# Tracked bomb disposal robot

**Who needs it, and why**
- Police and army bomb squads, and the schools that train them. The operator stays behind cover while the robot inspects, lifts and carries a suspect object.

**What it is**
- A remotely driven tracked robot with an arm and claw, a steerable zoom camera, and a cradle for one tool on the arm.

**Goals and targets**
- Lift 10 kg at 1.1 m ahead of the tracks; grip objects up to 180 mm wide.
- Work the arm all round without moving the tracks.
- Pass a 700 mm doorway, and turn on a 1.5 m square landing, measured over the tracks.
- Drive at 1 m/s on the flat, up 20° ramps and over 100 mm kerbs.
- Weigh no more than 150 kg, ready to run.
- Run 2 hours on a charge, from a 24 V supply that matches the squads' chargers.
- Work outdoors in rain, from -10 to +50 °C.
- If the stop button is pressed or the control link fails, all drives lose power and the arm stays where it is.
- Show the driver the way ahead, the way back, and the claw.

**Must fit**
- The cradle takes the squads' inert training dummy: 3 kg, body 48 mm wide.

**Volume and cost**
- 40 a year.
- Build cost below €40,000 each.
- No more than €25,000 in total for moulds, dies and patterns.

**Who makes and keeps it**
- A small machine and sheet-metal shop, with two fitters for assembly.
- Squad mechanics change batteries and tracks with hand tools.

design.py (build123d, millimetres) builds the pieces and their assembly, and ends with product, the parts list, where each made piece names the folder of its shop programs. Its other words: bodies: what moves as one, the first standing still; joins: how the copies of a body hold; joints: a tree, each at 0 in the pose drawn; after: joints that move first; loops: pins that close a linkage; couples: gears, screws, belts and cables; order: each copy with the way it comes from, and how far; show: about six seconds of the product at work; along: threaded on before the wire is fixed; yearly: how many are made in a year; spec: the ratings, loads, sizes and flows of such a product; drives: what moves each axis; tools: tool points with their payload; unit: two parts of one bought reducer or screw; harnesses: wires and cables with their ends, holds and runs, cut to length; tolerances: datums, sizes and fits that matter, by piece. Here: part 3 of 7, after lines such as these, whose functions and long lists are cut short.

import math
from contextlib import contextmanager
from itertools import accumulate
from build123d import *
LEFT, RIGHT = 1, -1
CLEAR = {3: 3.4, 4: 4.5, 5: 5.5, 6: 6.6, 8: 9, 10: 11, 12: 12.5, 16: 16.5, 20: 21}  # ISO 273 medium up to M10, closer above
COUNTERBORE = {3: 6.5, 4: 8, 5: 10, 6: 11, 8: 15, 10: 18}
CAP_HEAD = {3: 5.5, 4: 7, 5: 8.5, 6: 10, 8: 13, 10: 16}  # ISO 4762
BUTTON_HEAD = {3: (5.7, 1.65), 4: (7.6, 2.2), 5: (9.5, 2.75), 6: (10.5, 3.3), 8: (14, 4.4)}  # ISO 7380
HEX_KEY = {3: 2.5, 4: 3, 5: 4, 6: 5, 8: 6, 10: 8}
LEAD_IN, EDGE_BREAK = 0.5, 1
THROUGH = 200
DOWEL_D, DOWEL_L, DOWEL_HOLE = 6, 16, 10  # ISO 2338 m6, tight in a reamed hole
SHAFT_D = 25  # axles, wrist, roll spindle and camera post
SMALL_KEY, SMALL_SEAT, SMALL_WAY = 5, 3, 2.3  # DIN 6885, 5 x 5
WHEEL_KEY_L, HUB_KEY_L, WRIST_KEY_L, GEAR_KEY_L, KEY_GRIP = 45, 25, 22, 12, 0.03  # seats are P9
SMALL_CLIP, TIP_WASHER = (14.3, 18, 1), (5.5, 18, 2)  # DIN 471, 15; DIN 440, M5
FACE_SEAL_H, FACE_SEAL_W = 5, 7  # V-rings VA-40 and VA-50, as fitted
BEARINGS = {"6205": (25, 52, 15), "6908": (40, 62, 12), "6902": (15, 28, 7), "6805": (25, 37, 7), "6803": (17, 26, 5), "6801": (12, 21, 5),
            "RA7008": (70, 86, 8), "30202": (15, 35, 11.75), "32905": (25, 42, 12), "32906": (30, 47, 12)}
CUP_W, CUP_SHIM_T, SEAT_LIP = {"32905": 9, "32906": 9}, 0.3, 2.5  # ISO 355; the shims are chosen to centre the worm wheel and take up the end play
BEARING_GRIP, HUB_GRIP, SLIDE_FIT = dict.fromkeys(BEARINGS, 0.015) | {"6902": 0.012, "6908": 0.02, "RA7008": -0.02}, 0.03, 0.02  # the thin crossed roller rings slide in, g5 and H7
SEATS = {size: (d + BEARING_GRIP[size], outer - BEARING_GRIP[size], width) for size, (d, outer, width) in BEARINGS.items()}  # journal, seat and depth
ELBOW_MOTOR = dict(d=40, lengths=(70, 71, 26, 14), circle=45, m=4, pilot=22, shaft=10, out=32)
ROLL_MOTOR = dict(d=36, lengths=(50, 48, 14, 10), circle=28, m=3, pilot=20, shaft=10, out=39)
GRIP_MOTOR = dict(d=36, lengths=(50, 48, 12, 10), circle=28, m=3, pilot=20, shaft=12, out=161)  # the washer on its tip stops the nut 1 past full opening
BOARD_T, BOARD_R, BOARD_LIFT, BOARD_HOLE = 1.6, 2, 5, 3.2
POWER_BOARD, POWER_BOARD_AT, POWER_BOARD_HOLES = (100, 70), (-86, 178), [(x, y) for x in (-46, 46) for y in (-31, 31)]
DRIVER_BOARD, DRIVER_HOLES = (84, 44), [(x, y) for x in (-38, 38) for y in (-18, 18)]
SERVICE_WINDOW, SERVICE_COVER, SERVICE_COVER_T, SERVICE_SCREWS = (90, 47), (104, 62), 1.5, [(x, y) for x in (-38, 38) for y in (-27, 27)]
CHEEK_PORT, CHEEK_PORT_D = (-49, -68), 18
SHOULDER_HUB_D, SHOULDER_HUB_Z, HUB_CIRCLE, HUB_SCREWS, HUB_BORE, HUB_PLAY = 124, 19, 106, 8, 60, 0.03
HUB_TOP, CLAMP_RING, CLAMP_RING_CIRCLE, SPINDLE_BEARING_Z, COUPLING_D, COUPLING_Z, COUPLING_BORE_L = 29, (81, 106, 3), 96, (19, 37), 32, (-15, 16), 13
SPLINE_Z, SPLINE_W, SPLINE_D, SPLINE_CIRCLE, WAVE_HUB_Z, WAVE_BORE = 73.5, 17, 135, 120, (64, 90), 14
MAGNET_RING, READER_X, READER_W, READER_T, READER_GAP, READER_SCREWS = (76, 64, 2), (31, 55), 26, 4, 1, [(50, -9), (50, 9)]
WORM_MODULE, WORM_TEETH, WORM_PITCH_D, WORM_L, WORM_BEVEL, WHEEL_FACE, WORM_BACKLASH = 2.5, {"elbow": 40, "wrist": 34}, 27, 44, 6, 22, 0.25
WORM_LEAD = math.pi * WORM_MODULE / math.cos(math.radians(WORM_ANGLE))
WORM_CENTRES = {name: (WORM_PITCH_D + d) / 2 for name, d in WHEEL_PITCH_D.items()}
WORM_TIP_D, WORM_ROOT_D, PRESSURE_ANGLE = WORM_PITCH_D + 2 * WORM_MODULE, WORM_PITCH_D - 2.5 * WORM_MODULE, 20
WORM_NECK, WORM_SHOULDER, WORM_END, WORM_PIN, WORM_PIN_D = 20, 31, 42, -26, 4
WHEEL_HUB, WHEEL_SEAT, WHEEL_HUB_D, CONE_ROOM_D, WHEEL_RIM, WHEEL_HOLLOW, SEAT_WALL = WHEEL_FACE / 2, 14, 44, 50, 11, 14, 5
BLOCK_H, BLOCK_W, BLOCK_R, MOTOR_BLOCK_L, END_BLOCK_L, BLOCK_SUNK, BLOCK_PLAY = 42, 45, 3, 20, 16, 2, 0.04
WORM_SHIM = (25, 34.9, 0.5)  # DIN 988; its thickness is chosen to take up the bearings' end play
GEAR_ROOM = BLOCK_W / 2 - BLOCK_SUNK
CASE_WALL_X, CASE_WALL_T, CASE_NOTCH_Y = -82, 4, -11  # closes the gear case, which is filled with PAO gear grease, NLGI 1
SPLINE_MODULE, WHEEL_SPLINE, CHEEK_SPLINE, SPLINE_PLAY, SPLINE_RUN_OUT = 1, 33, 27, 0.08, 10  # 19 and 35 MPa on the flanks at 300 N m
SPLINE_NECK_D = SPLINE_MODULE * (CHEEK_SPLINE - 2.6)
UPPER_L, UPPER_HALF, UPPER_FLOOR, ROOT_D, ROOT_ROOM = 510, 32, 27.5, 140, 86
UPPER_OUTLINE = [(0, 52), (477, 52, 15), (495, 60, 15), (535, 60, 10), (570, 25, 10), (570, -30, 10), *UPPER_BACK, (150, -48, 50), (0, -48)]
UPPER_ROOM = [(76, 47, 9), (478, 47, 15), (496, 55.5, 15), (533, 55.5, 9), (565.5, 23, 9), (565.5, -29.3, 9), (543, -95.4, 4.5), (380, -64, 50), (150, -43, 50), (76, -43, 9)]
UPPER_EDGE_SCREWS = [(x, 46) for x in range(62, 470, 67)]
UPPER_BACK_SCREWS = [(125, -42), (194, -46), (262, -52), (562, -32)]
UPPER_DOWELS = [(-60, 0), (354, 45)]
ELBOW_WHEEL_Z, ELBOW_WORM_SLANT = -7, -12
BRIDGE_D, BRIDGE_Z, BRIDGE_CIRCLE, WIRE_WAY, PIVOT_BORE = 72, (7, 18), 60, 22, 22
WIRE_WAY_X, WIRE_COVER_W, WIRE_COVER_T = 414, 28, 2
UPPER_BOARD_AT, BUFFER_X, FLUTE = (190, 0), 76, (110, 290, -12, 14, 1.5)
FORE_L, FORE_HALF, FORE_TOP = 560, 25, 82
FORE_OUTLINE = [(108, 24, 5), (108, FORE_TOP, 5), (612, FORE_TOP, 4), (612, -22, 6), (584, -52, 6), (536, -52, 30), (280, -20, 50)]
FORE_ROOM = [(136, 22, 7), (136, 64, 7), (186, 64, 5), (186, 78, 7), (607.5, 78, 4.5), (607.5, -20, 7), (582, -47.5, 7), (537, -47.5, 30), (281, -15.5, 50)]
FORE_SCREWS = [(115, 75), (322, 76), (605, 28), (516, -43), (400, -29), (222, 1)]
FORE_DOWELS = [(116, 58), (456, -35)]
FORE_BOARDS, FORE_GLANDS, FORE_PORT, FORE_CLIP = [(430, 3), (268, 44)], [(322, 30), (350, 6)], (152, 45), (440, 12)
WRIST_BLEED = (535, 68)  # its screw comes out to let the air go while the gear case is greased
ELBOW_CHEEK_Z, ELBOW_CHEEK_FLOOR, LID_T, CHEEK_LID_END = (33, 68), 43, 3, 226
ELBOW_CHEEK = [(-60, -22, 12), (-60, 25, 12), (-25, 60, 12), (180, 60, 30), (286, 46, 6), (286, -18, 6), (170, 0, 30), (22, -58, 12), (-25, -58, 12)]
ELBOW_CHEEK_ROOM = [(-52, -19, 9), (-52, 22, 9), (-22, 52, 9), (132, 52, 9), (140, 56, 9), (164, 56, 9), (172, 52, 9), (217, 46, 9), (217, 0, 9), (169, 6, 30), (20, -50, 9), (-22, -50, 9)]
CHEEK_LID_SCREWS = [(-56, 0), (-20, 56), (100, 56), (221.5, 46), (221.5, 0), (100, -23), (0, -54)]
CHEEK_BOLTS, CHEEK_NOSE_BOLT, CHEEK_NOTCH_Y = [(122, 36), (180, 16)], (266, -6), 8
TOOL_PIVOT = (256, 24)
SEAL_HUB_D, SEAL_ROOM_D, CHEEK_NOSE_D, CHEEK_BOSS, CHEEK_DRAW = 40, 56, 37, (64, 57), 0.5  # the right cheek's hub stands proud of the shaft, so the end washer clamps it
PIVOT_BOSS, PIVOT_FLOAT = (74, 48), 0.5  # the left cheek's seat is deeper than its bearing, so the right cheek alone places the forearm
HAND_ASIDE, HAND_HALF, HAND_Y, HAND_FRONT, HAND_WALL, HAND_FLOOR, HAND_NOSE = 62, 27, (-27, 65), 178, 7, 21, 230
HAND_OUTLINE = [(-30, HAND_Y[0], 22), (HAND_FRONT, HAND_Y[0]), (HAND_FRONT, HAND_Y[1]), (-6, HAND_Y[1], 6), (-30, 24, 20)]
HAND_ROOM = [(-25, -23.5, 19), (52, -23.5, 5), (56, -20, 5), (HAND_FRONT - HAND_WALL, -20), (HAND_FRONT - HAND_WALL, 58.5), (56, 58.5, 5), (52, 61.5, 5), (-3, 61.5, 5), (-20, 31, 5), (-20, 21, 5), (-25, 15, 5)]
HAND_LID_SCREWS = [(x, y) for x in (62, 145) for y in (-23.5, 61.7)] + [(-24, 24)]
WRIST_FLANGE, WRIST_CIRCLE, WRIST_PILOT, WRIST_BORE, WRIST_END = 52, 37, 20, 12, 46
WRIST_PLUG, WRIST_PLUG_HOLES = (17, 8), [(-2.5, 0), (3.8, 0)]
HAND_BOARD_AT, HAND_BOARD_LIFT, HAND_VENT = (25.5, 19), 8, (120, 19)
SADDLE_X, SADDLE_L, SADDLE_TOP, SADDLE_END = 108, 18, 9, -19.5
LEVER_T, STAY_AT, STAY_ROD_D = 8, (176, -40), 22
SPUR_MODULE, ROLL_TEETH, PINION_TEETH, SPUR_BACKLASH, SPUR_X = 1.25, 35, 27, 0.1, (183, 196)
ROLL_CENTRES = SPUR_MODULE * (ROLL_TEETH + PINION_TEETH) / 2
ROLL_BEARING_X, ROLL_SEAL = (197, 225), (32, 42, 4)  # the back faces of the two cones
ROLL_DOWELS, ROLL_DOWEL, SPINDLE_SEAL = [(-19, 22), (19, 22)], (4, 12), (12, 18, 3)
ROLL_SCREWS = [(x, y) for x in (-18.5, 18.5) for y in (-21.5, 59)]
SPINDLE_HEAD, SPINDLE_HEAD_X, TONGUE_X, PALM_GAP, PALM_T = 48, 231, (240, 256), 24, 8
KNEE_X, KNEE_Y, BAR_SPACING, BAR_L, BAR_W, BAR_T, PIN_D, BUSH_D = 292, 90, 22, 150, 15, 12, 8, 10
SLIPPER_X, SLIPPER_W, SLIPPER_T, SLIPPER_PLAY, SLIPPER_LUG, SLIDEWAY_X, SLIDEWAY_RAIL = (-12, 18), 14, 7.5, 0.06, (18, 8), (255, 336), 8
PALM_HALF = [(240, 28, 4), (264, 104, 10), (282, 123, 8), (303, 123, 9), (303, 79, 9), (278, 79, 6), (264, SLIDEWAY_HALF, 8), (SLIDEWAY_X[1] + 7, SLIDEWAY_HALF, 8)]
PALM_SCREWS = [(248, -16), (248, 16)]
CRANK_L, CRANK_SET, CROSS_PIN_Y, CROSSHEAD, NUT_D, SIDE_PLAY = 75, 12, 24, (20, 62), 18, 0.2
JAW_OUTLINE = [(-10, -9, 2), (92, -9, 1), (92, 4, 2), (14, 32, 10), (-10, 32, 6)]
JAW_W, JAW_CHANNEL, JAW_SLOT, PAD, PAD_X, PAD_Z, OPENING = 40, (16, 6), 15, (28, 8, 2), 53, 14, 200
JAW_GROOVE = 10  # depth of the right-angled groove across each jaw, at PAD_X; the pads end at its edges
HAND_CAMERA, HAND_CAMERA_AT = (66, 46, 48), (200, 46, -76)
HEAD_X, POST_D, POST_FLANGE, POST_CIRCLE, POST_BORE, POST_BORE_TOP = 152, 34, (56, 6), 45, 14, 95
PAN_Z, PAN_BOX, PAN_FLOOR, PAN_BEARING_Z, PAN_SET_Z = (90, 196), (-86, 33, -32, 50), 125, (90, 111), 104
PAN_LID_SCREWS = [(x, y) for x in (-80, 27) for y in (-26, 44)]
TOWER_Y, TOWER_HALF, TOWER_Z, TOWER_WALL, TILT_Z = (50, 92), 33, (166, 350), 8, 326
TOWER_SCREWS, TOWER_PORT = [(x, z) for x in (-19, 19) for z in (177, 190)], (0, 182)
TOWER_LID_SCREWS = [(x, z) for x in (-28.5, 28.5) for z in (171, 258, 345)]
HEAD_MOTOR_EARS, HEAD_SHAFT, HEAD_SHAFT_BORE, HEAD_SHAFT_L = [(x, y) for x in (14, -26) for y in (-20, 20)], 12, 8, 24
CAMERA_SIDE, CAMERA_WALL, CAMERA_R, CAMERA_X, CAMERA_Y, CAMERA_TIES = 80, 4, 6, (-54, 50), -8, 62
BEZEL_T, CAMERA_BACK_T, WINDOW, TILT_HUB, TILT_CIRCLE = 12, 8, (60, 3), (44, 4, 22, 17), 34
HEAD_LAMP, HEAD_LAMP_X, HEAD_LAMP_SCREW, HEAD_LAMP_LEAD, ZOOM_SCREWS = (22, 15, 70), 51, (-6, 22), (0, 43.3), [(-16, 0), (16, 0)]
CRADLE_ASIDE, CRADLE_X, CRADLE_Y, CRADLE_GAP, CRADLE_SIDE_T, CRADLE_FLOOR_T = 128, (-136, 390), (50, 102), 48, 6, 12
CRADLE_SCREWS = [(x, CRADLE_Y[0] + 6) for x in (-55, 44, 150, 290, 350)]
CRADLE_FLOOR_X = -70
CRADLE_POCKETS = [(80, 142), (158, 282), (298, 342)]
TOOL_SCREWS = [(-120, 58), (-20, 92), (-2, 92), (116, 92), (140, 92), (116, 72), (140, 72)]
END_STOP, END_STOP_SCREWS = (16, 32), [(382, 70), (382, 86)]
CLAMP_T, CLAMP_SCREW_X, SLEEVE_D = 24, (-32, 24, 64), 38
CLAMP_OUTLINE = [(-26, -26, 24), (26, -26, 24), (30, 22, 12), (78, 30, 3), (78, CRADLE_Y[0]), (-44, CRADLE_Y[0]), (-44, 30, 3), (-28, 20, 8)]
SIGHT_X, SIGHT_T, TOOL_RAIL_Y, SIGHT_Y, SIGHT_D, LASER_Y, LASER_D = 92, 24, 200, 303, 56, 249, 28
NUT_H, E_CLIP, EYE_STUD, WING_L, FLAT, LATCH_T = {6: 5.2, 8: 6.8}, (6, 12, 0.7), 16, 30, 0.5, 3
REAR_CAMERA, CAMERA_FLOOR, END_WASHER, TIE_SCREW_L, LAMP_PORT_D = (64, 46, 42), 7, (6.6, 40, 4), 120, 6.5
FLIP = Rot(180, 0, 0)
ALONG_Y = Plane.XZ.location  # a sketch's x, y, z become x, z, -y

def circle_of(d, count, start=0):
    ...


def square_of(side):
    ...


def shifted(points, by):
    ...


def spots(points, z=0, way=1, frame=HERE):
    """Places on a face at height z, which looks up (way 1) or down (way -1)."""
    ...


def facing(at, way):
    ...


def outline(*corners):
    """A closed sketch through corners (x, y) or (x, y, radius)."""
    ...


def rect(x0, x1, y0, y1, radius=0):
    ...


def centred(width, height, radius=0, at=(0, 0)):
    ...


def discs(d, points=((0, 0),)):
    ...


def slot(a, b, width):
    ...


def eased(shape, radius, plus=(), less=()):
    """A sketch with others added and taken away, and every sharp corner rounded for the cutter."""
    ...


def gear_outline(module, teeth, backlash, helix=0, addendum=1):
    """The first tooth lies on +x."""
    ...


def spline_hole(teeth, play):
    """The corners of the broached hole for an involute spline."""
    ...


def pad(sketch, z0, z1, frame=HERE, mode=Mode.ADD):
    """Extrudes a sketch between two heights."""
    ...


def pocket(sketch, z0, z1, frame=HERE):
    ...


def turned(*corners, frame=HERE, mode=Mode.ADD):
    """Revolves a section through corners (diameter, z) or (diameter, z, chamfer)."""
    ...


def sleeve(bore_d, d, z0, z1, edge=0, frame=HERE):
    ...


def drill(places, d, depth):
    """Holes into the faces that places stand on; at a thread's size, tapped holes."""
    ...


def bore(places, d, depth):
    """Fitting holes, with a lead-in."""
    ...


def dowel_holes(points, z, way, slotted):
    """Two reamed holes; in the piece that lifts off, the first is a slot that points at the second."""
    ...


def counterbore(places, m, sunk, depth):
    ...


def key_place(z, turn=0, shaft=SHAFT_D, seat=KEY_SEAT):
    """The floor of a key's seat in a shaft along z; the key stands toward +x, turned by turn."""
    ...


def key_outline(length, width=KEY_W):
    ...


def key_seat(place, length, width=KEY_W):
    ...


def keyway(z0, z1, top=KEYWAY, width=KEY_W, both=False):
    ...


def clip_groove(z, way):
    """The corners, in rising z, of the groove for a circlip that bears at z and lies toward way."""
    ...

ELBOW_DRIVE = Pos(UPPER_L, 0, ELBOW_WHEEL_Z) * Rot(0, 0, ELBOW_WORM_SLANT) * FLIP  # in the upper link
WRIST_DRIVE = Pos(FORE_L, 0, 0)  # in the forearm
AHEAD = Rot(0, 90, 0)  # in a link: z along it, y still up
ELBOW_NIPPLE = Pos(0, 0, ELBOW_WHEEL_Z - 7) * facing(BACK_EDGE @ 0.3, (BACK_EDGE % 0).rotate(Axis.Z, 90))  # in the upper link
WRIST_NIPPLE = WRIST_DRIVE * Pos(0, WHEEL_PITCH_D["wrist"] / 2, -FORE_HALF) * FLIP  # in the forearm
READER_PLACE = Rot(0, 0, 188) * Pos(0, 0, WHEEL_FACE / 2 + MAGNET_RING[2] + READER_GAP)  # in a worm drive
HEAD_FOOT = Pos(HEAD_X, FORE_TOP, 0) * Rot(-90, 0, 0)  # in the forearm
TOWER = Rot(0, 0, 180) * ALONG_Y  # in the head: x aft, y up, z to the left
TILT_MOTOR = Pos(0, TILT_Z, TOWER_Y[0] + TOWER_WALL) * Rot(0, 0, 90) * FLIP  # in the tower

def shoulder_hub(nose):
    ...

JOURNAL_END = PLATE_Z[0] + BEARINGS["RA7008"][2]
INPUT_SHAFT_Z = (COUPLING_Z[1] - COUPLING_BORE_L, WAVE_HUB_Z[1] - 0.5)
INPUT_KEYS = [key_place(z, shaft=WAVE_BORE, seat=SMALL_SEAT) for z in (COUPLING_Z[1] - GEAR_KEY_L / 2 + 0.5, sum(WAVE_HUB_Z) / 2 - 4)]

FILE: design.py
def make_shoulder_input_shaft():
    """Runs in the drive hub, and so centres the wave generator in the flexspline."""
    (low, top), journal, end, (clip, collar), (groove, _, clip_t) = INPUT_SHAFT_Z, SEATS["6902"][0], WAVE_BORE - SLIDE_FIT, SPINDLE_BEARING_Z, SMALL_CLIP
    collar += BEARINGS["6902"][2]
    with BuildPart() as shaft:
        turned((0, low), (end, low, LEAD_IN), (end, COUPLING_Z[1]), (journal, COUPLING_Z[1] + LEAD_IN), (journal, clip - clip_t - 0.1), (groove, clip - clip_t - 0.1), (groove, clip), (journal, clip),
               (journal, collar), (18, collar), (18, WAVE_HUB_Z[0]), (end, WAVE_HUB_Z[0]), (end, top, LEAD_IN), (0, top))
        for place in INPUT_KEYS:
            key_seat(place, GEAR_KEY_L, SMALL_KEY)
        drill(spots([(0, 0)], top), 5, 12)
    return shaft.part


def make_cable_hub():
    end = JOURNAL_END + MAGNET_RING[2]
    return shoulder_hub([(MAGNET_RING[1] - 0.05, JOURNAL_END), (MAGNET_RING[1] - 0.05, end), (HUB_BORE, end, LEAD_IN), (HUB_BORE, SHOULDER_HUB_Z, 3)])


# ======== Worm drives ========


def make_worm():
    tip, root, journal = WORM_TIP_D, WORM_ROOT_D, SEATS["30202"][0]
    flank = math.tan(math.radians(PRESSURE_ANGLE))
    half = [(r, WORM_LEAD / 4 + (r - WORM_PITCH_D / 2) * flank) for r in (root / 2, tip / 2 + 0.5)]
    with BuildPart() as groove:  # one right-handed turn
        with BuildLine():
            Helix(WORM_LEAD, WORM_LEAD, WORM_PITCH_D / 2)
        with BuildSketch(Plane.XZ):
            Polygon(*[(r, -z) for r, z in half], *half[::-1], align=None)
        sweep(is_frenet=True)
    with BuildPart() as worm:
        end = [(tip, WORM_L / 2 - WORM_BEVEL), (WORM_NECK, WORM_L / 2), (WORM_NECK, WORM_SHOULDER), (journal, WORM_SHOULDER), (journal, WORM_END, LEAD_IN), (0, WORM_END)]
        turned(*[(d, -z, *edge) for d, z, *edge in end[::-1]], *end)
        for k in range(-3, 3):
            add(groove.part.moved(Pos(0, 0, k * WORM_LEAD)), mode=Mode.SUBTRACT)
        bore(spots([(0, 0)], -WORM_END, -1), ELBOW_MOTOR["shaft"], 26)
        drill([facing((WORM_NECK / 2, 0, WORM_PIN), (1, 0, 0))], WORM_PIN_D, WORM_NECK)
    return worm.part


def worm_block(length, shim=0):
    """z runs along the worm, from the face toward the wheel."""
    seat, width = SEATS["30202"][1], SEATS["30202"][2] + shim
    with BuildPart() as block:
        pad(rect(-BLOCK_H / 2, BLOCK_H / 2, 0, length, BLOCK_R), -BLOCK_W / 2, BLOCK_W / 2, ALONG_Y)
        bore(spots([(0, 0)], 0, -1), seat, width)
        drill(spots([(0, 0)], 0, -1), round(seat) - 5, width + 1)
    return block.part


def make_worm_end_block():
    return worm_block(END_BLOCK_L, WORM_SHIM[2])


def make_worm_motor_block():
    with BuildPart() as block:
        add(worm_block(MOTOR_BLOCK_L))
        drill(spots([(0, 0)], MOTOR_BLOCK_L), ELBOW_MOTOR["pilot"], MOTOR_BLOCK_L)
        counterbore(spots(circle_of(ELBOW_MOTOR["circle"], 4, 45), 0, -1), 4, 2, MOTOR_BLOCK_L)
    return block.part


def worm_block_seats(joint, frame):
    """The shallow pockets that trap both blocks between the half shells."""
    for x0, x1 in ((-WORM_SHOULDER - MOTOR_BLOCK_L, -WORM_SHOULDER), (WORM_SHOULDER, WORM_SHOULDER + END_BLOCK_L)):
        seat = centred(x1 - x0 + 2 * BLOCK_PLAY, BLOCK_H + 2 * BLOCK_PLAY, BLOCK_R, ((x0 + x1) / 2, WORM_CENTRES[joint]))
        pocket(seat, -BLOCK_W / 2, BLOCK_W / 2, frame)


def case_wall(joint, frame):
    """With the motor block, it parts the gear case from the motor and the boards."""
    near, far, under = CASE_WALL_X + CASE_WALL_T, -WORM_SHOULDER - MOTOR_BLOCK_L, WORM_CENTRES[joint] - BLOCK_H / 2 - 1
    corners = [(far + 10, THROUGH), (far + 10, under - CASE_WALL_T), (near, under - CASE_WALL_T), (near, -THROUGH), (CASE_WALL_X, -THROUGH), (CASE_WALL_X, under), (far + 3, under), (far + 3, THROUGH)]
    return outline(*[tuple((frame * Pos(corner)).position)[:2] for corner in corners])


def case_notch(frame, way):
    """For the reader's lead, which is bedded in sealant there; it lies in the shells' seam."""
    pocket(rect(CASE_WALL_X - 1, CASE_WALL_X + CASE_WALL_T + 1, CASE_NOTCH_Y - 2.5, CASE_NOTCH_Y + 2.5), 0, way * 4, Pos(0, 0, -frame.position.Z) * frame)


def wheel_seat(frame, way, size):
    """The boss and seat of a worm wheel's bearing; on the magnet ring's side, the reader's pad too."""
    seat = SEATS[size][1]
    pad(discs(round(seat) + 2 * SEAT_WALL), way * WHEEL_SEAT, way * GEAR_ROOM, frame)
    if way > 0:
        pad(rect(44, 56, -READER_W / 2, READER_W / 2, 3), READER_T, GEAR_ROOM - WHEEL_SEAT, frame * READER_PLACE)
        drill(spots(READER_SCREWS, READER_T, -1, frame * READER_PLACE), 3, 12)
        case_notch(frame, way)
    bore(spots([(0, 0)], way * WHEEL_SEAT, -way, frame), seat, CUP_W[size] + CUP_SHIM_T)
    drill(spots([(0, 0)], way * WHEEL_SEAT, -way, frame), round(seat) - 2 * SEAT_LIP, 2 * CUP_W[size])


def board_bosses(at, floor, way):
    """Four tapped bosses for a driver board on a floor that looks toward way."""
    holes = shifted(DRIVER_HOLES, at)
    pad(discs(7, holes), floor, floor + way * BOARD_LIFT)
    drill(spots(holes, floor + way * BOARD_LIFT, way), 3, 7)


def service_window(at, face, way):
    """The opening through which a driver board is changed, with the recess for its cover."""
    pocket(centred(*SERVICE_WINDOW, 5, at), 0, face)
    pocket(centred(*[size + 1 for size in SERVICE_COVER], 6.5, at), face - way * SERVICE_COVER_T, face)
    drill(spots(shifted(SERVICE_SCREWS, at), face - way * SERVICE_COVER_T, way), 3, 6)


def make_service_cover():
    return cover_plate(centred(*SERVICE_COVER, 6), SERVICE_SCREWS, SERVICE_COVER_T)


# ======== Upper link and forearm ========


def upper_shell(side):
    screws, face = UPPER_EDGE_SCREWS + UPPER_BACK_SCREWS, side * UPPER_HALF
    room = eased(outline(*UPPER_ROOM), 4.5, less=[discs(12, screws + UPPER_DOWELS), case_wall("elbow", ELBOW_DRIVE)])
    with BuildPart() as shell:
        pad(eased(outline(*UPPER_OUTLINE), 14, plus=[discs(ROOT_D)]), 0, face)
        if side == RIGHT:
            pocket(room, 0, -UPPER_FLOOR)
            wheel_seat(ELBOW_DRIVE, 1, "32906")
            drill([ELBOW_NIPPLE], 6, 6)
            board_bosses(UPPER_BOARD_AT, -UPPER_FLOOR, 1)
            counterbore(spots(UPPER_BACK_SCREWS, face, side), 5, 12, UPPER_HALF)
            for x, y in UPPER_EDGE_SCREWS:
                pocket(slot((x, y), (x, y + 12), COUNTERBORE[6]), face, face + 12)
            drill(spots(UPPER_EDGE_SCREWS), CLEAR[5], UPPER_HALF)
            pocket(rect(*FLUTE[:4], 12), face + FLUTE[4], face)
        else:  # wires pass behind the bearing bridge and leave through a hollow pivot
            pivot, _, width = SEATS["6908"]
            pocket(room, 0, ELBOW_WHEEL_Z + GEAR_ROOM)
            deep = outline((80, 38, 9), (WIRE_WAY_X, 38, 9), (WIRE_WAY_X, WIRE_WAY / 2, 4), (UPPER_L + 12, WIRE_WAY / 2, 10), (UPPER_L + 12, -WIRE_WAY / 2, 10), (WIRE_WAY_X, -WIRE_WAY / 2, 4),
                           (WIRE_WAY_X, -64, 9), (290, -53, 50), (270, -43, 20), (150, -34, 50), (80, -34, 9))
            pocket(deep, 0, UPPER_FLOOR)
            pocket(rect(WIRE_WAY_X - 10, UPPER_L, -WIRE_COVER_W / 2, WIRE_COVER_W / 2), 0, ELBOW_WHEEL_Z + GEAR_ROOM + WIRE_COVER_T)
            bore(spots([(UPPER_L, 0)], ELBOW_WHEEL_Z + GEAR_ROOM, -1), BRIDGE_D, BRIDGE_Z[1] - ELBOW_WHEEL_Z - GEAR_ROOM)
            turned((0, face - 1), (pivot + 5, face - 1), (pivot + 5, ELBOW_CHEEK_Z[0]), (pivot, ELBOW_CHEEK_Z[0]), (pivot, ELBOW_CHEEK_Z[0] + width, LEAD_IN), (0, ELBOW_CHEEK_Z[0] + width), frame=Pos(UPPER_L, 0))
            bore(spots([(UPPER_L, 0)], ELBOW_CHEEK_Z[0] + width), PIVOT_BORE - 1, width + 9)
            drill(spots(shifted(circle_of(BRIDGE_CIRCLE, 4, 45), (UPPER_L, 0)), BRIDGE_Z[1], -1), 4, 10)
            drill(spots(screws, 0, -1), 5, 14)
            service_window(UPPER_BOARD_AT, face, side)
            drill([facing((BUFFER_X, UPPER_OUTLINE[0][1], 8), (0, 1, 0))], 6, 14)
        worm_block_seats("elbow", ELBOW_DRIVE)
        bore(spots([(0, 0)], face, side), SHOULDER_HUB_D, UPPER_HALF - SHOULDER_HUB_Z)
        drill(spots([(0, 0)], face, side), ROOT_ROOM, UPPER_HALF)
        pocket(rect(0, 90, -13, 13), 0, side * 13.5)  # the wires' way out of the root
        drill(spots(circle_of(HUB_CIRCLE, HUB_SCREWS, 22.5), side * SHOULDER_HUB_Z, side), 6, 17)
        dowel_holes(UPPER_DOWELS, 0, -side, side == LEFT)
    return shell.part


def make_left_link_shell():
    return upper_shell(LEFT)


def make_right_link_shell():
    return upper_shell(RIGHT)


def make_wire_way_cover():
    """Shuts the wires' way off from the elbow's gear case, and fills the gap in the case's wall."""
    floor, half = ELBOW_WHEEL_Z + GEAR_ROOM, WIRE_COVER_W / 2 - 0.2
    with BuildPart() as cover:
        pad(case_wall("elbow", ELBOW_DRIVE), 0.2, floor)
        pad(rect(WIRE_WAY_X + 4, UPPER_L, -half, half), floor, floor + WIRE_COVER_T)
        pad(rect(WIRE_WAY_X + 4, UPPER_L, -half, half), 0, floor + WIRE_COVER_T, mode=Mode.INTERSECT)
        pocket(discs(BRIDGE_D + 0.4, [(UPPER_L, 0)]), 0, THROUGH)
    return cover.part


def make_bearing_bridge():
    seat, depth, thick = SEATS["32906"][1], CUP_W["32906"] + CUP_SHIM_T, BRIDGE_Z[1] - BRIDGE_Z[0]
    lip = round(seat) - 2 * SEAT_LIP
    with BuildPart() as bridge:
        turned((seat, 0, LEAD_IN), (BRIDGE_D - 0.03, 0, LEAD_IN), (BRIDGE_D - 0.03, thick, LEAD_IN), (0, thick), (0, depth + 0.5), (lip, depth + 0.5), (lip, depth), (seat, depth))
        counterbore(spots(circle_of(BRIDGE_CIRCLE, 4, 45), 0, -1), 4, 5, thick)
    return bridge.part


# Along the forearm's z
WHEEL_SPLINE_Z = (-WHEEL_HUB - ELBOW_WHEEL_Z, WHEEL_HUB - ELBOW_WHEEL_Z)
ELBOW_SHAFT_Z = (WHEEL_SPLINE_Z[0] - BEARINGS["32906"][2], CHEEK_BOSS[1] - CHEEK_DRAW)
ELBOW_CONE_END = WHEEL_SPLINE_Z[1] + BEARINGS["32906"][2]
CHEEK_SPLINE_Z = (ELBOW_CONE_END + SPLINE_RUN_OUT, ELBOW_SHAFT_Z[1])


def make_elbow_shaft():
    (low, top), journal = ELBOW_SHAFT_Z, SEATS["32906"][0]
    with BuildPart() as shaft:
        turned((0, low), (journal, low, LEAD_IN), (journal, ELBOW_CONE_END, LEAD_IN), (SPLINE_NECK_D, ELBOW_CONE_END), (SPLINE_NECK_D, top), (0, top))
        for teeth, ends in ((WHEEL_SPLINE, WHEEL_SPLINE_Z), (CHEEK_SPLINE, CHEEK_SPLINE_Z)):
            pad(gear_outline(SPLINE_MODULE, teeth, 0), *ends)
        drill(spots([(0, 0)], top), 6, 17)
    return shaft.part

def elbow_cheek(side, splined=True):
    """The right cheek is splined to the elbow shaft and clamped against its bearing's cone; the left one rides on the hollow pivot and carries the wires."""
    way, (inner, outer) = -side, ELBOW_CHEEK_Z
    with BuildPart() as cheek:
        pad(outline(*ELBOW_CHEEK), way * FORE_HALF, way * outer)
        pocket(rect(-THROUGH, FORE_OUTLINE[0][0], -THROUGH, THROUGH), way * FORE_HALF, way * inner)
        pocket(outline((0, -THROUGH), (0, 51.6), FORE_OUTLINE[-1][:2], (FORE_OUTLINE[-1][0], -THROUGH)), way * FORE_HALF, way * inner)  # clears the link when folded
        pocket(rect(-THROUGH, CHEEK_LID_END + 0.3, -THROUGH, THROUGH), way * (outer - LID_T), way * outer)
        pocket(outline(*ELBOW_CHEEK_ROOM), way * ELBOW_CHEEK_FLOOR, way * outer)
        if side == RIGHT:
            pad(discs(CHEEK_BOSS[0]), ELBOW_CHEEK_FLOOR, CHEEK_BOSS[1])
            pocket(discs(SEAL_ROOM_D), inner, UPPER_HALF + FACE_SEAL_W)
            pad(discs(SEAL_HUB_D), inner, ELBOW_CHEEK_FLOOR)
            pad(discs(CHEEK_NOSE_D), ELBOW_CONE_END, inner)
            bore(spots([(0, 0)], ELBOW_CONE_END, -1), SPLINE_MODULE * (CHEEK_SPLINE + 4), 4)
            if splined:
                pocket(outline(*spline_hole(CHEEK_SPLINE, SPLINE_PLAY)), inner, outer)
            else:
                drill(spots([(0, 0)], inner, -1), SHAFT_D, outer)
            drill(spots([TOOL_PIVOT], outer), 20, outer - FORE_HALF)
        else:
            _, seat, width = SEATS["6908"]
            pad(discs(PIVOT_BOSS[0]), -ELBOW_CHEEK_FLOOR, -PIVOT_BOSS[1])
            bore(spots([(0, 0)], -inner), seat, width + PIVOT_FLOAT)
            drill(spots([(0, 0)], -inner), round(seat) - 2 * SEAT_LIP, outer)
            drill(spots([FORE_PORT], -FORE_HALF), CHEEK_PORT_D, ELBOW_CHEEK_FLOOR - FORE_HALF)
            pocket(rect(CHEEK_LID_END, 2 * THROUGH, CHEEK_NOTCH_Y, THROUGH, 10.5), 0, -outer)  # frees the head board's cover
        drill(spots(CHEEK_BOLTS, way * ELBOW_CHEEK_FLOOR, way), CLEAR[8], outer)
        counterbore(spots([CHEEK_NOSE_BOLT], way * outer, way), 8, outer - ELBOW_CHEEK_FLOOR, outer)
        drill(spots(CHEEK_LID_SCREWS, way * (outer - LID_T), way), 3, 8)
    return cheek.part


def make_left_elbow_cheek():
    return elbow_cheek(LEFT)


def make_right_elbow_cheek():
    return elbow_cheek(RIGHT)


def cover_plate(shape, screws, thick=LID_T):
    with BuildPart() as cover:
        pad(shape, 0, thick)
        drill(spots(screws, thick), CLEAR[3], thick)
    return cover.part


def make_elbow_cover():
    return cover_plate(eased(outline(*ELBOW_CHEEK), 1, less=[rect(CHEEK_LID_END, 2 * THROUGH, -THROUGH, THROUGH)]), CHEEK_LID_SCREWS)


POST_SCREWS = circle_of(POST_CIRCLE, 4, 45)


def forearm_shell(side):
    way = -side
    room = eased(outline(*FORE_ROOM), 4.5, less=[discs(11, FORE_SCREWS[1:] + FORE_DOWELS[1:]), discs(18, [CHEEK_BOLTS[1], CHEEK_NOSE_BOLT]), case_wall("wrist", WRIST_DRIVE)])
    with BuildPart() as shell:
        pad(outline(*FORE_OUTLINE), 0, way * FORE_HALF)
        chamfer(shell.faces().sort_by(Axis.Z, reverse=way < 0)[-1].edges(), EDGE_BREAK)
        pocket(room, 0, way * GEAR_ROOM)
        pocket(centred(POST_BORE, 40, at=(HEAD_X, FORE_TOP - 10)), 0, way * POST_BORE / 2)  # wires to the camera post
        wheel_seat(WRIST_DRIVE, way, "32905")
        worm_block_seats("wrist", WRIST_DRIVE)
        if side == RIGHT:
            for at in FORE_BOARDS:
                board_bosses(at, GEAR_ROOM, -1)
            counterbore(spots(FORE_SCREWS, FORE_HALF), 4, 4, FORE_HALF)
            drill(spots(FORE_GLANDS, FORE_HALF), 12, FORE_HALF)  # M12 x 1.5
            drill(spots([FORE_CLIP, WRIST_BLEED], FORE_HALF), 4, FORE_HALF - GEAR_ROOM)
        else:
            drill(spots(FORE_SCREWS), 4, 12)
            drill(spots([FORE_PORT]), CHEEK_PORT_D, FORE_HALF)
            drill([WRIST_NIPPLE], 6, FORE_HALF - GEAR_ROOM)
            for at in FORE_BOARDS:
                service_window(at, -FORE_HALF, way)
        dowel_holes(FORE_DOWELS, 0, side, side == RIGHT)
        drill(spots(CHEEK_BOLTS + [CHEEK_NOSE_BOLT], way * FORE_HALF, way), 8, FORE_HALF)
        drill(spots([p for p in POST_SCREWS if p[1] * side > 0], frame=HEAD_FOOT), 4, 13)
    return shell.part


def make_left_forearm_shell():
    return forearm_shell(LEFT)


def make_right_forearm_shell():
    return forearm_shell(RIGHT)


# ======== Wrist, hand and claw ========

WRIST_FACE = HAND_HALF - HAND_ASIDE
WRIST_SCREWS, WRIST_DOWEL = circle_of(WRIST_CIRCLE, 6, 30), circle_of(WRIST_CIRCLE, 1, 180)
WRIST_KEYS = [key_place(0, turn) for turn in (0, 180)]  # 140 MPa in the wheel's steel hub at 110 N m, were its press fit to carry nothing


def make_wrist_shaft():
    journal = -WHEEL_HUB - BEARINGS["32905"][2]
    with BuildPart() as shaft:
        turned((WRIST_BORE, WRIST_FACE - 4, 1), (WRIST_PILOT - 0.03, WRIST_FACE - 4, LEAD_IN), (WRIST_PILOT - 0.03, WRIST_FACE), (WRIST_FLANGE, WRIST_FACE, LEAD_IN), (WRIST_FLANGE, -FORE_HALF - 1, 1),
               (SHAFT_D + 4, -FORE_HALF - 1), (SHAFT_D + 4, journal), (SHAFT_D, journal), (SHAFT_D, WRIST_END, 1),
               (WRIST_PLUG[0], WRIST_END, LEAD_IN), (WRIST_PLUG[0], WRIST_END - WRIST_PLUG[1]), (WRIST_BORE, WRIST_END - WRIST_PLUG[1]))
        for place in WRIST_KEYS:
            key_seat(place, WRIST_KEY_L)
        drill(spots(WRIST_SCREWS, WRIST_FACE, -1), 5, -FORE_HALF - 1 - WRIST_FACE)
        bore(spots(WRIST_DOWEL, WRIST_FACE, -1), DOWEL_D, -FORE_HALF - 1 - WRIST_FACE)
    return shaft.part


LEVER_HUB_Z, LEVER_SET_Z = WHEEL_HUB + BEARINGS["32905"][2], 39


def make_wrist_lever():
    """Its hub closes the wrist's bearings; its end carries the rod that stays the hand."""
    with BuildPart() as lever:
        pad(eased(slot((0, 0), STAY_AT, STAY_ROD_D), 20, plus=[discs(SEAL_HUB_D)]), WRIST_END - LEVER_T, WRIST_END)
        pad(discs(SEAL_HUB_D), FORE_HALF + 1, WRIST_END)
        pad(discs(SHAFT_D + 4), LEVER_HUB_Z, WRIST_END)
        bore(spots([(0, 0)], LEVER_HUB_Z, -1), SHAFT_D, WRIST_END)
        drill([facing((0, SEAL_HUB_D / 2, LEVER_SET_Z), (0, 1, 0))], 6, SEAL_HUB_D / 2)
        drill(spots([STAY_AT], WRIST_END), CLEAR[8], LEVER_T)
    return lever.part


def make_wrist_collar():
    """Pressed on the lever's hub: it backs the V-ring there, and keeps the cables off it."""
    back, bore_d = FORE_HALF + FACE_SEAL_W, SEAL_HUB_D - HUB_GRIP
    with BuildPart() as collar:
        turned((bore_d, back), (SEAL_ROOM_D - 3, back), (SEAL_ROOM_D - 3, FORE_HALF + 1), (SEAL_ROOM_D, FORE_HALF + 1), (SEAL_ROOM_D, back + 3, LEAD_IN), (bore_d, back + 3, LEAD_IN))
    return collar.part


STAY_ROD_Z = (HAND_HALF - 12, HAND_ASIDE + WRIST_END - LEVER_T)  # across the hand


def make_stay_rod():
    length = STAY_ROD_Z[1] - STAY_ROD_Z[0]
    with BuildPart() as rod:
        sleeve(0, STAY_ROD_D, 0, length)
        drill(spots([(0, 0)], length) + spots([(0, 0)], 0, -1), 8, 20)
    return rod.part


HAND_BOARD = Pos(*HAND_BOARD_AT, HAND_FLOOR - HAND_BOARD_LIFT) * Rot(0, 0, 90) * FLIP  # in the hand
HAND_MOTORS = {"grip": (0, 0), "roll": (0, ROLL_CENTRES)}
SADDLE_SCREWS = [(SADDLE_X, y) for y in (SADDLE_END + 4.5, ROLL_CENTRES / 2)]
STAY_LUG_T = 8


def make_hand_housing():
    back, wall = LID_T - HAND_HALF, HAND_FRONT - HAND_WALL
    lug = outline((-34, 17), (-8, -11, 10), (11, -11, 8), (11, 1, 6), (2, 7), (2, 17))
    with BuildPart() as housing:
        pad(outline(*HAND_OUTLINE), back, HAND_HALF)
        pad(eased(outline(*HAND_OUTLINE), 10.5, plus=[lug.moved(Pos(*STAY_AT))]), STAY_ROD_Z[0] - STAY_LUG_T, STAY_ROD_Z[0])
        drill(spots([STAY_AT], STAY_ROD_Z[0]), CLEAR[8], STAY_LUG_T)
        pocket(eased(outline(*HAND_ROOM), 5), back, HAND_FLOOR)
        pocket(slot((wall - 5, -18.5), (wall - 5, ROLL_CENTRES + 18.5), 10), back, HAND_FLOOR)  # corner reliefs for the motors' faces
        bore(spots([(0, 0)], HAND_HALF), WRIST_PILOT, HAND_HALF - HAND_FLOOR)
        drill(spots(WRIST_SCREWS, HAND_HALF), CLEAR[5], HAND_HALF - HAND_FLOOR)
        bore(spots(WRIST_DOWEL, HAND_HALF), DOWEL_D + 0.1, HAND_HALF - HAND_FLOOR)
        drill(spots(SADDLE_SCREWS, HAND_HALF), CLEAR[4], HAND_HALF - HAND_FLOOR)
        drill(spots(DRIVER_HOLES, -HAND_BOARD_LIFT, frame=HAND_BOARD), 3, HAND_HALF - HAND_FLOOR)
        drill(spots(HAND_LID_SCREWS, back, -1), 3, 8)
        for at in HAND_MOTORS.values():
            drill(spots([at], HAND_FRONT, frame=AHEAD), ROLL_MOTOR["pilot"], HAND_WALL)
            counterbore(spots(shifted(circle_of(ROLL_MOTOR["circle"], 4, 45), at), HAND_FRONT, frame=AHEAD), 3, 4, HAND_WALL)
        drill(spots(ROLL_SCREWS, HAND_FRONT, frame=AHEAD), 4, 11)
        bore(spots(ROLL_DOWELS, HAND_FRONT, frame=AHEAD), ROLL_DOWEL[0], HAND_WALL)
    return housing.part


def make_motor_saddle():
    """Carries the tails of the roll and grip motors; z runs along the hand."""
    with BuildPart() as saddle:
        pad(rect(-HAND_FLOOR, -SADDLE_TOP, SADDLE_END, ROLL_CENTRES), SADDLE_X - SADDLE_L / 2, SADDLE_X + SADDLE_L / 2)
        pocket(discs(ROLL_MOTOR["d"] - 0.8, HAND_MOTORS.values()), 0, THROUGH)
        drill(spots(SADDLE_SCREWS, HAND_FLOOR, frame=AHEAD.inverse()), 4, HAND_FLOOR - SADDLE_TOP)
    return saddle.part


def make_hand_cover():
    with BuildPart() as cover:
        add(cover_plate(outline(*HAND_OUTLINE), HAND_LID_SCREWS))
        drill(spots([HAND_VENT], LID_T), 6, LID_T)
    return cover.part


HAND_CAMERA_SCREWS = [(HAND_CAMERA_AT[0] + x, HAND_CAMERA_AT[1] - 4) for x in (6, 22)]


def make_roll_housing():
    """z runs along the hand."""
    (_, seat, width), room = SEATS["32905"], SPUR_MODULE * 3.4
    with BuildPart() as housing:
        pad(rect(-HAND_HALF, HAND_HALF, *HAND_Y, 2), HAND_FRONT, HAND_NOSE)
        pocket(eased(discs(SPUR_MODULE * ROLL_TEETH + room), 3, plus=[discs(SPUR_MODULE * PINION_TEETH + room, [HAND_MOTORS["roll"]])]), HAND_FRONT, ROLL_BEARING_X[0])
        bore(spots([HAND_MOTORS["roll"]], ROLL_BEARING_X[0], -1), *SEATS["6803"][1:])
        drill(spots([HAND_MOTORS["roll"]], ROLL_BEARING_X[0], -1), 23, 15)
        bore(spots(ROLL_DOWELS, HAND_FRONT, -1), ROLL_DOWEL[0] + 0.1, 8)
        bore(spots([(0, 0)], ROLL_BEARING_X[0], -1), seat, width)
        bore(spots([(0, 0)], HAND_NOSE), seat, HAND_NOSE - ROLL_BEARING_X[1] + width)
        drill(spots([(0, 0)], HAND_NOSE), round(seat) - 2 * SEAT_LIP, HAND_NOSE - HAND_FRONT)
        counterbore(spots(ROLL_SCREWS, HAND_NOSE), 4, 10, HAND_NOSE - HAND_FRONT)
        drill(spots(HAND_CAMERA_SCREWS, -HAND_HALF, -1, AHEAD.inverse()), 4, 11)
    return housing.part


SPUR_KEY = key_place(sum(SPUR_X) / 2 + 0.5, seat=SMALL_SEAT)
ROLL_CLIP_X = SPUR_X[0] - WORM_SHIM[2]  # a shim under the circlip takes up the bearings' end play


def make_roll_spindle():
    bore_d = GRIP_MOTOR["shaft"] + 1
    with BuildPart() as spindle:
        turned((bore_d, HAND_FRONT + 1), (SHAFT_D, HAND_FRONT + 1, LEAD_IN), *clip_groove(ROLL_CLIP_X, -1), (SHAFT_D, ROLL_BEARING_X[1]), (ROLL_SEAL[0], ROLL_BEARING_X[1], LEAD_IN), (ROLL_SEAL[0], SPINDLE_HEAD_X),
               (SPINDLE_HEAD, SPINDLE_HEAD_X, LEAD_IN), (SPINDLE_HEAD, TONGUE_X[1], LEAD_IN),
               (SPINDLE_SEAL[1], TONGUE_X[1], LEAD_IN), (SPINDLE_SEAL[1], TONGUE_X[1] - SPINDLE_SEAL[2]), (bore_d, TONGUE_X[1] - SPINDLE_SEAL[2]))
        for way in (-1, 1):
            pocket(rect(way * PALM_GAP / 2, way * SPINDLE_HEAD, -SPINDLE_HEAD, SPINDLE_HEAD), *TONGUE_X)
        key_seat(SPUR_KEY, GEAR_KEY_L, SMALL_KEY)
        drill(spots(PALM_SCREWS, PALM_GAP / 2, frame=AHEAD.inverse()), 6, PALM_GAP)
    return spindle.part


def make_roll_gear():
    with BuildPart() as gear:
        pad(gear_outline(SPUR_MODULE, ROLL_TEETH, SPUR_BACKLASH), *SPUR_X)
        pad(discs(SHAFT_D + 9), SPUR_X[0], ROLL_BEARING_X[0])
        bore(spots([(0, 0)], ROLL_BEARING_X[0]), SHAFT_D, THROUGH)
        keyway(SPUR_X[0], ROLL_BEARING_X[0], SHAFT_D / 2 + SMALL_WAY, SMALL_KEY)
    return gear.part


PINION_HUB_D, PINION_PIN_X = BEARINGS["6803"][0], SPUR_X[1] + 9.5  # its hub runs in a bearing of the roll housing


def make_roll_pinion():
    with BuildPart() as gear:
        pad(gear_outline(SPUR_MODULE, PINION_TEETH, SPUR_BACKLASH), *SPUR_X)
        sleeve(0, PINION_HUB_D - SLIDE_FIT, SPUR_X[0], PINION_PIN_X + 4.5, LEAD_IN)
        bore(spots([(0, 0)], SPUR_X[0], -1), ROLL_MOTOR["shaft"], THROUGH)
        drill([facing((PINION_HUB_D / 2, 0, PINION_PIN_X), (1, 0, 0))], WORM_PIN_D, PINION_HUB_D)
    return gear.part


KNEE_PINS = [(KNEE_X, KNEE_Y), (KNEE_X, KNEE_Y + BAR_SPACING)]
JAW_PINS = [(0, 0), (0, BAR_SPACING)]


def make_palm_plate():
    with BuildPart() as plate:
        pad(outline(*PALM_HALF, *[(x, -y, r) for x, y, r in PALM_HALF[::-1]]), 0, PALM_T)
        drill(spots(PALM_SCREWS, PALM_T), CLEAR[6], PALM_T)
        pocket(rect(*SLIDEWAY_X, -SLIPPER_W / 2, SLIPPER_W / 2, 3), 0, PALM_T)
        bore(spots([(x, s * y) for x, y in KNEE_PINS for s in (-1, 1)], PALM_T), PIN_D, PALM_T)
    return plate.part


def finger_link(shape):
    hub = PALM_GAP / 2 - SIDE_PLAY
    with BuildPart() as link:
        pad(shape, -BAR_T / 2, BAR_T / 2)
        pad(discs(BAR_W), -hub, hub)
        bore(spots([(0, 0)], hub) + spots([(BAR_L, 0)], BAR_T / 2), BUSH_D, PALM_GAP)
    return link.part


def make_finger_bar():
    return finger_link(slot((0, 0), (BAR_L, 0), BAR_W))


def make_finger_crank():
    arm = Rot(0, 0, CRANK_SET - 90)
    fork = outline((0, -BAR_W / 2), (CRANK_L, -BAR_W / 2, 2), (CRANK_L, BAR_W / 2, 2), (0, BAR_W / 2)).moved(arm)
    with BuildPart() as crank:
        add(finger_link(eased(slot((0, 0), (BAR_L, 0), BAR_W), 14, plus=[fork])))
        pocket(slot((KNEE_Y - CROSS_PIN_Y - 1, 0), (CRANK_L + 5, 0), DOWEL_D + 0.1), -BAR_T, BAR_T, arm)
    return crank.part


def make_crosshead():
    (length, height), half = CROSSHEAD, PALM_GAP / 2 - SIDE_PLAY
    with BuildPart() as head:
        pad(centred(length, height, 6), -half, half)
        pad(key_outline(*[size + HUB_GRIP for size in SLIPPER_LUG]), -half - SLIPPER_T, half + SLIPPER_T)
        for way in (-1, 1):
            pocket(rect(-BAR_T / 2 - SIDE_PLAY, BAR_T / 2 + SIDE_PLAY, way * 11.5, way * height, 2.5), -length, length, AHEAD)
        drill(spots([(0, 0)], length / 2, frame=AHEAD), NUT_D, length)  # M18 x 1.5
        bore(spots([(0, -CROSS_PIN_Y), (0, CROSS_PIN_Y)], half), DOWEL_D, 2 * half)
    return head.part


def make_slipper():
    half = (SLIPPER_W - SLIPPER_PLAY) / 2
    with BuildPart() as slipper:
        pad(rect(*SLIPPER_X, -half, half, 3), 0, SLIPPER_T)
        pocket(key_outline(*SLIPPER_LUG), 0, SLIPPER_T)
        chamfer(slipper.faces().sort_by(Axis.Z)[0].inner_wires()[0].edges(), LEAD_IN)
        chamfer(slipper.faces().sort_by(Axis.Z)[-1].outer_wire().edges(), LEAD_IN)
    return slipper.part


def make_jaw():
    (back, face, _), half = JAW_OUTLINE[0], BAR_T / 2 + SIDE_PLAY
    with BuildPart() as jaw:
        pad(outline(*JAW_OUTLINE), -JAW_W / 2, JAW_W / 2)
        pocket(rect(2 * back, JAW_SLOT, -half, half, 5.5), -THROUGH, THROUGH, ALONG_Y)
        pocket(rect(2 * back, THROUGH, face - 1, face + JAW_CHANNEL[1]), -JAW_CHANNEL[0] / 2, JAW_CHANNEL[0] / 2)  # centres round things
        pocket(outline((PAD_X - JAW_GROOVE - 1, face - 1), (PAD_X + JAW_GROOVE + 1, face - 1), (PAD_X, face + JAW_GROOVE, 1)), -JAW_W, JAW_W)  # keeps a pipe from turning
        bore(spots(JAW_PINS, JAW_W / 2), PIN_D, JAW_W)
    return jaw.part


def make_finger_pin():
    d, (groove, _, clip) = PIN_D - 0.03, E_CLIP
    with BuildPart() as pin:
        turned((0, 2), (12, 2), (12, 0), (d, 0), (d, -JAW_W), (groove, -JAW_W), (groove, -JAW_W - clip - 0.1), (d, -JAW_W - clip - 0.1), (d, -JAW_W - 3, LEAD_IN), (0, -JAW_W - 3))
    return pin.part


def make_jaw_pad():
    with BuildPart() as strip:
        pad(centred(*PAD[:2], 2), 0, PAD[2])
    return strip.part


def make_hand_camera_spacer():
    thick = -HAND_CAMERA_AT[2] - HAND_CAMERA[2] / 2 - HAND_HALF
    with BuildPart() as spacer:
        pad(slot(*HAND_CAMERA_SCREWS, 16), 0, thick)
        drill(spots(HAND_CAMERA_SCREWS, thick), CLEAR[4], thick)
    return spacer.part


# ======== Camera head ========

PAN_CLIP_Z = PAN_BEARING_Z[1] + BEARINGS["6805"][2]


def make_camera_post():
    (flange, flange_t), top = POST_FLANGE, PAN_FLOOR - 2
    with BuildPart() as post:
        turned((POST_BORE, 0, 1), (flange, 0), (flange, flange_t, 1), (POST_D, flange_t), (POST_D, PAN_Z[0] - 2, 1), (SHAFT_D + 3, PAN_Z[0] - 2), (SHAFT_D + 3, PAN_Z[0]), (SHAFT_D, PAN_Z[0]),
               *clip_groove(PAN_CLIP_Z, 1), (SHAFT_D, top, LEAD_IN), (HEAD_SHAFT, top, LEAD_IN), (HEAD_SHAFT, POST_BORE_TOP), (POST_BORE, POST_BORE_TOP))
        drill(spots(POST_SCREWS, 0, -1), CLEAR[4], flange_t)
        drill([facing((SHAFT_D / 2, 0, PAN_SET_Z), (1, 0, 0))], 5, SHAFT_D / 2)
    return post.part


def make_pan_housing():
    (x0, x1, y0, y1), (low, top), (_, seat, width) = PAN_BOX, PAN_Z, SEATS["6805"]
    with BuildPart() as housing:
        pad(rect(x0, x1, y0, y1, 6), PAN_FLOOR - 11, top)
        pad(rect(-x1, x1, y0, y1, 6), low, top)
        pocket(eased(rect(x0 + 3, x1 - 4, y0 + 4, y1 - 8), 8.5, less=[discs(14, PAN_LID_SCREWS)]), PAN_FLOOR, top)
        bore(spots([(0, 0)], low, -1), seat, width)
        bore(spots([(0, 0)], PAN_FLOOR), seat, PAN_FLOOR - PAN_BEARING_Z[1])
        drill(spots([(0, 0)], PAN_FLOOR), round(seat) - 3.5, PAN_FLOOR)
        drill([facing((x1, 0, PAN_SET_Z), (1, 0, 0))], 8, x1)  # a key reaches the post's set screw; a plug closes it
        drill(spots(HEAD_MOTOR_EARS, PAN_FLOOR), 3, 8.5)
        drill(spots(PAN_LID_SCREWS, top), 3, 8)
        drill(spots(TOWER_SCREWS, y1, frame=TOWER), 4, 11)
        drill(spots([TOWER_PORT], y1, frame=TOWER), CHEEK_PORT_D, 8)
    return housing.part


def make_pan_cover():
    return cover_plate(rect(*PAN_BOX, 6), PAN_LID_SCREWS)


def tower_outline():
    return rect(-TOWER_HALF, TOWER_HALF, *TOWER_Z, 5)


def make_tilt_tower():
    (inner, outer), (_, seat, width) = TOWER_Y, SEATS["6801"]
    with BuildPart() as tower:
        pad(tower_outline(), inner, outer)
        pocket(rect(8 - TOWER_HALF, TOWER_HALF - 8, TOWER_Z[0] + 5, TOWER_Z[1] - 5, 6.5), inner + TOWER_WALL, outer)
        bore(spots([(0, TILT_Z)], inner, -1), seat, width)
        drill(spots([(0, TILT_Z), TOWER_PORT], inner, -1), CHEEK_PORT_D + 0.5, TOWER_WALL)
        drill(spots(TOWER_SCREWS, inner, -1), CLEAR[4], TOWER_WALL)
        drill(spots(HEAD_MOTOR_EARS, 0, -1, TILT_MOTOR), 3, TOWER_WALL)
        drill(spots(TOWER_LID_SCREWS, outer), 3, 8)
    return tower.part


def make_tower_cover():
    return cover_plate(tower_outline(), TOWER_LID_SCREWS)


TILT_SET_Z = 11


def make_tilt_hub():
    flange, flange_t, boss, length = TILT_HUB
    with BuildPart() as hub:
        turned((HEAD_SHAFT, 0), (flange, 0), (flange, flange_t, LEAD_IN), (boss, flange_t), (boss, length, LEAD_IN), (HEAD_SHAFT, length, LEAD_IN))
        drill(spots(circle_of(TILT_CIRCLE, 4, 45), 0, -1), CLEAR[3], flange_t)
        drill([facing((boss / 2, 0, TILT_SET_Z), (1, 0, 0))], 5, boss / 2)
    return hub.part


CAMERA_FLANK = Plane((CAMERA_SIDE / 2, 0, 0), (0, 1, 0), (1, 0, 0)).location  # the case's left side: x up, y forward
HEAD_LAMP_SCREWS = [(s * HEAD_LAMP_SCREW[1], HEAD_LAMP_X + HEAD_LAMP_SCREW[0]) for s in (-1, 1)]


def make_camera_case():
    inside = CAMERA_SIDE - 2 * CAMERA_WALL
    with BuildPart() as case:
        pad(centred(CAMERA_SIDE, CAMERA_SIDE, CAMERA_R), *CAMERA_X)
        pocket(centred(inside, inside, CAMERA_R - CAMERA_WALL), *CAMERA_X)
        drill([CAMERA_FLANK], 11, CAMERA_WALL)
        drill(spots([HEAD_LAMP_LEAD], frame=CAMERA_FLANK), LAMP_PORT_D, CAMERA_WALL)
        drill(spots(circle_of(TILT_CIRCLE, 4, 45) + HEAD_LAMP_SCREWS, frame=CAMERA_FLANK), 3, CAMERA_WALL)
    return case.part


def camera_cap(thick):
    spigot = CAMERA_SIDE - 2 * CAMERA_WALL - 0.6
    with BuildPart() as cap:
        pad(centred(CAMERA_SIDE, CAMERA_SIDE, CAMERA_R), 0, thick)
        chamfer(cap.faces().sort_by(Axis.Z)[-1].edges(), 1.5)
        pad(centred(spigot, spigot, 3), -2, 0)
    return cap.part


def make_camera_bezel():
    with BuildPart() as bezel:
        add(camera_cap(BEZEL_T))
        turned((0, -2), (WINDOW[0] - 6, -2), (WINDOW[0] - 6, 3), (WINDOW[0] + 0.6, 3), (WINDOW[0] + 0.6, BEZEL_T - 4), (WINDOW[0] + 8.6, BEZEL_T), (0, BEZEL_T), mode=Mode.SUBTRACT)
        counterbore(spots(square_of(CAMERA_TIES), BEZEL_T), 4, 4, BEZEL_T + 2)
    return bezel.part


def make_camera_back():
    with BuildPart() as back:
        add(camera_cap(CAMERA_BACK_T))
        drill(spots(square_of(CAMERA_TIES), CAMERA_BACK_T), 4, CAMERA_BACK_T + 2)
        drill(spots(ZOOM_SCREWS, CAMERA_BACK_T), CLEAR[4], CAMERA_BACK_T + 2)
    return back.part


# ======== Tool cradle ========

CLAMP_Z = -CRADLE_GAP / 2


def make_cradle_sleeve():
    with BuildPart() as spacer:
        sleeve(CLEAR[20], SLEEVE_D, 0, CRADLE_ASIDE + CLAMP_Z - ELBOW_CHEEK_Z[1], 1)
    return spacer.part


def make_cradle_clamp():
    with BuildPart() as clamp:
        pad(outline(*CLAMP_OUTLINE), 0, CLAMP_T)
        drill(spots([(0, 0)], CLAMP_T), CLEAR[20], CLAMP_T)
        drill([facing((x, CRADLE_Y[0], CLAMP_T / 2), (0, 1, 0)) for x in CLAMP_SCREW_X], 6, 15)
    return clamp.part


def make_cradle_floor():
    top, half = CRADLE_Y[0] + CRADLE_FLOOR_T, CRADLE_GAP / 2
    with BuildPart() as floor:
        pad(rect(CRADLE_FLOOR_X, CRADLE_X[1], CRADLE_Y[0], top), -half, half)
        counterbore([facing((x, top, CLAMP_Z + CLAMP_T / 2), (0, 1, 0)) for x in CLAMP_SCREW_X], 6, 6.5, CRADLE_FLOOR_T)
        drill(spots(CRADLE_SCREWS, half) + spots(CRADLE_SCREWS, -half, -1), 4, 13)
        for x0, x1 in CRADLE_POCKETS:
            pocket(rect(x0, x1, 4 - half, half - 4, 11), -top, -CRADLE_Y[0] - 3, ALONG_Y)
    return floor.part


def make_cradle_side():
    with BuildPart() as plate:
        pad(rect(*CRADLE_X, *CRADLE_Y, 2), 0, CRADLE_SIDE_T)
        drill(spots(CRADLE_SCREWS + TOOL_SCREWS + END_STOP_SCREWS, CRADLE_SIDE_T), CLEAR[4], CRADLE_SIDE_T)
    return plate.part


def make_cradle_end():
    floor, half = CRADLE_Y[0] + CRADLE_FLOOR_T, CRADLE_GAP / 2
    with BuildPart() as stop:
        pad(rect(CRADLE_X[1] - END_STOP[0], CRADLE_X[1], floor, floor + END_STOP[1]), -half, half)
        drill(spots(END_STOP_SCREWS, half) + spots(END_STOP_SCREWS, -half, -1), 4, 13)
    return stop.part


RAIL_W, RAIL_H = 21, 10
SIGHT_SET_SCREWS = [facing((SIGHT_D / 2, SIGHT_Y, SIGHT_T / 2), (1, 0, 0)), facing((LASER_D / 2, LASER_Y, SIGHT_T / 2), (1, 0, 0))]


def make_sight_bracket():
    """z runs along the cradle; the foot straddles the tool's rail."""
    foot = TOOL_RAIL_Y - RAIL_H + 1
    with BuildPart() as bracket:
        pad(eased(rect(-20, 20, foot, SIGHT_Y), 4, plus=[discs(SIGHT_D + 13, [(0, SIGHT_Y)])]), 0, SIGHT_T)
        pocket(rect(-RAIL_W / 2 - 0.3, RAIL_W / 2, foot - 10, TOOL_RAIL_Y, 2.5), 0, SIGHT_T)
        bore(spots([(0, SIGHT_Y)], SIGHT_T), SIGHT_D + 0.1, SIGHT_T)
        bore(spots([(0, LASER_Y)], SIGHT_T), LASER_D + 0.1, SIGHT_T)
        drill([place * Pos(0, 0, 8) for place in SIGHT_SET_SCREWS], 5, 10)
        drill([facing((-20, TOOL_RAIL_Y - RAIL_H / 2 + 0.5, SIGHT_T / 2), (-1, 0, 0))], 6, 12)
    return bracket.part


# ======== Circuit boards ========


def bare_board(size, holes):
    with BuildPart() as board:
        pad(centred(*size, BOARD_R), 0, BOARD_T)
        drill(spots(holes, BOARD_T), BOARD_HOLE, BOARD_T)
    return board.part


def make_joint_driver():
    return bare_board(DRIVER_BOARD, DRIVER_HOLES)


def make_power_board():
    return bare_board(POWER_BOARD, POWER_BOARD_HOLES)


# ======== Standard parts ========


def hexagon(across):
    return outline(*circle_of(across / math.cos(math.radians(30)), 6))


def make_ring(bore_d, d, length):
    with BuildPart() as ring:
        sleeve(bore_d, d, 0, length)
    return ring.part


def make_o_ring(bore_d, cord):
    with BuildPart() as ring:
        Torus((bore_d + cord) / 2, cord / 2)
    return ring.part


def make_dowel(d, length):
    with BuildPart() as pin:
        sleeve(0, d, 0, length, d / 10)
    return pin.part


def make_cap_screw(m, length):
    with BuildPart() as screw:
        turned((0, -length), (m, -length, m / 10), (m, 0), (CAP_HEAD[m], 0), (CAP_HEAD[m], m, m / 10), (0, m))
        pocket(hexagon(HEX_KEY[m]), m / 2, m)
    return screw.part


def make_button_screw(m, length):
    d, height = BUTTON_HEAD[m]
    with BuildPart() as screw:
        turned((0, -length), (m, -length, m / 10), (m, 0), (d, 0), (d, height / 6), (0.85 * d, height / 2), (d / 2, height), (0, height))
        pocket(hexagon(0.6 * m), height / 3, height)
    return screw.part
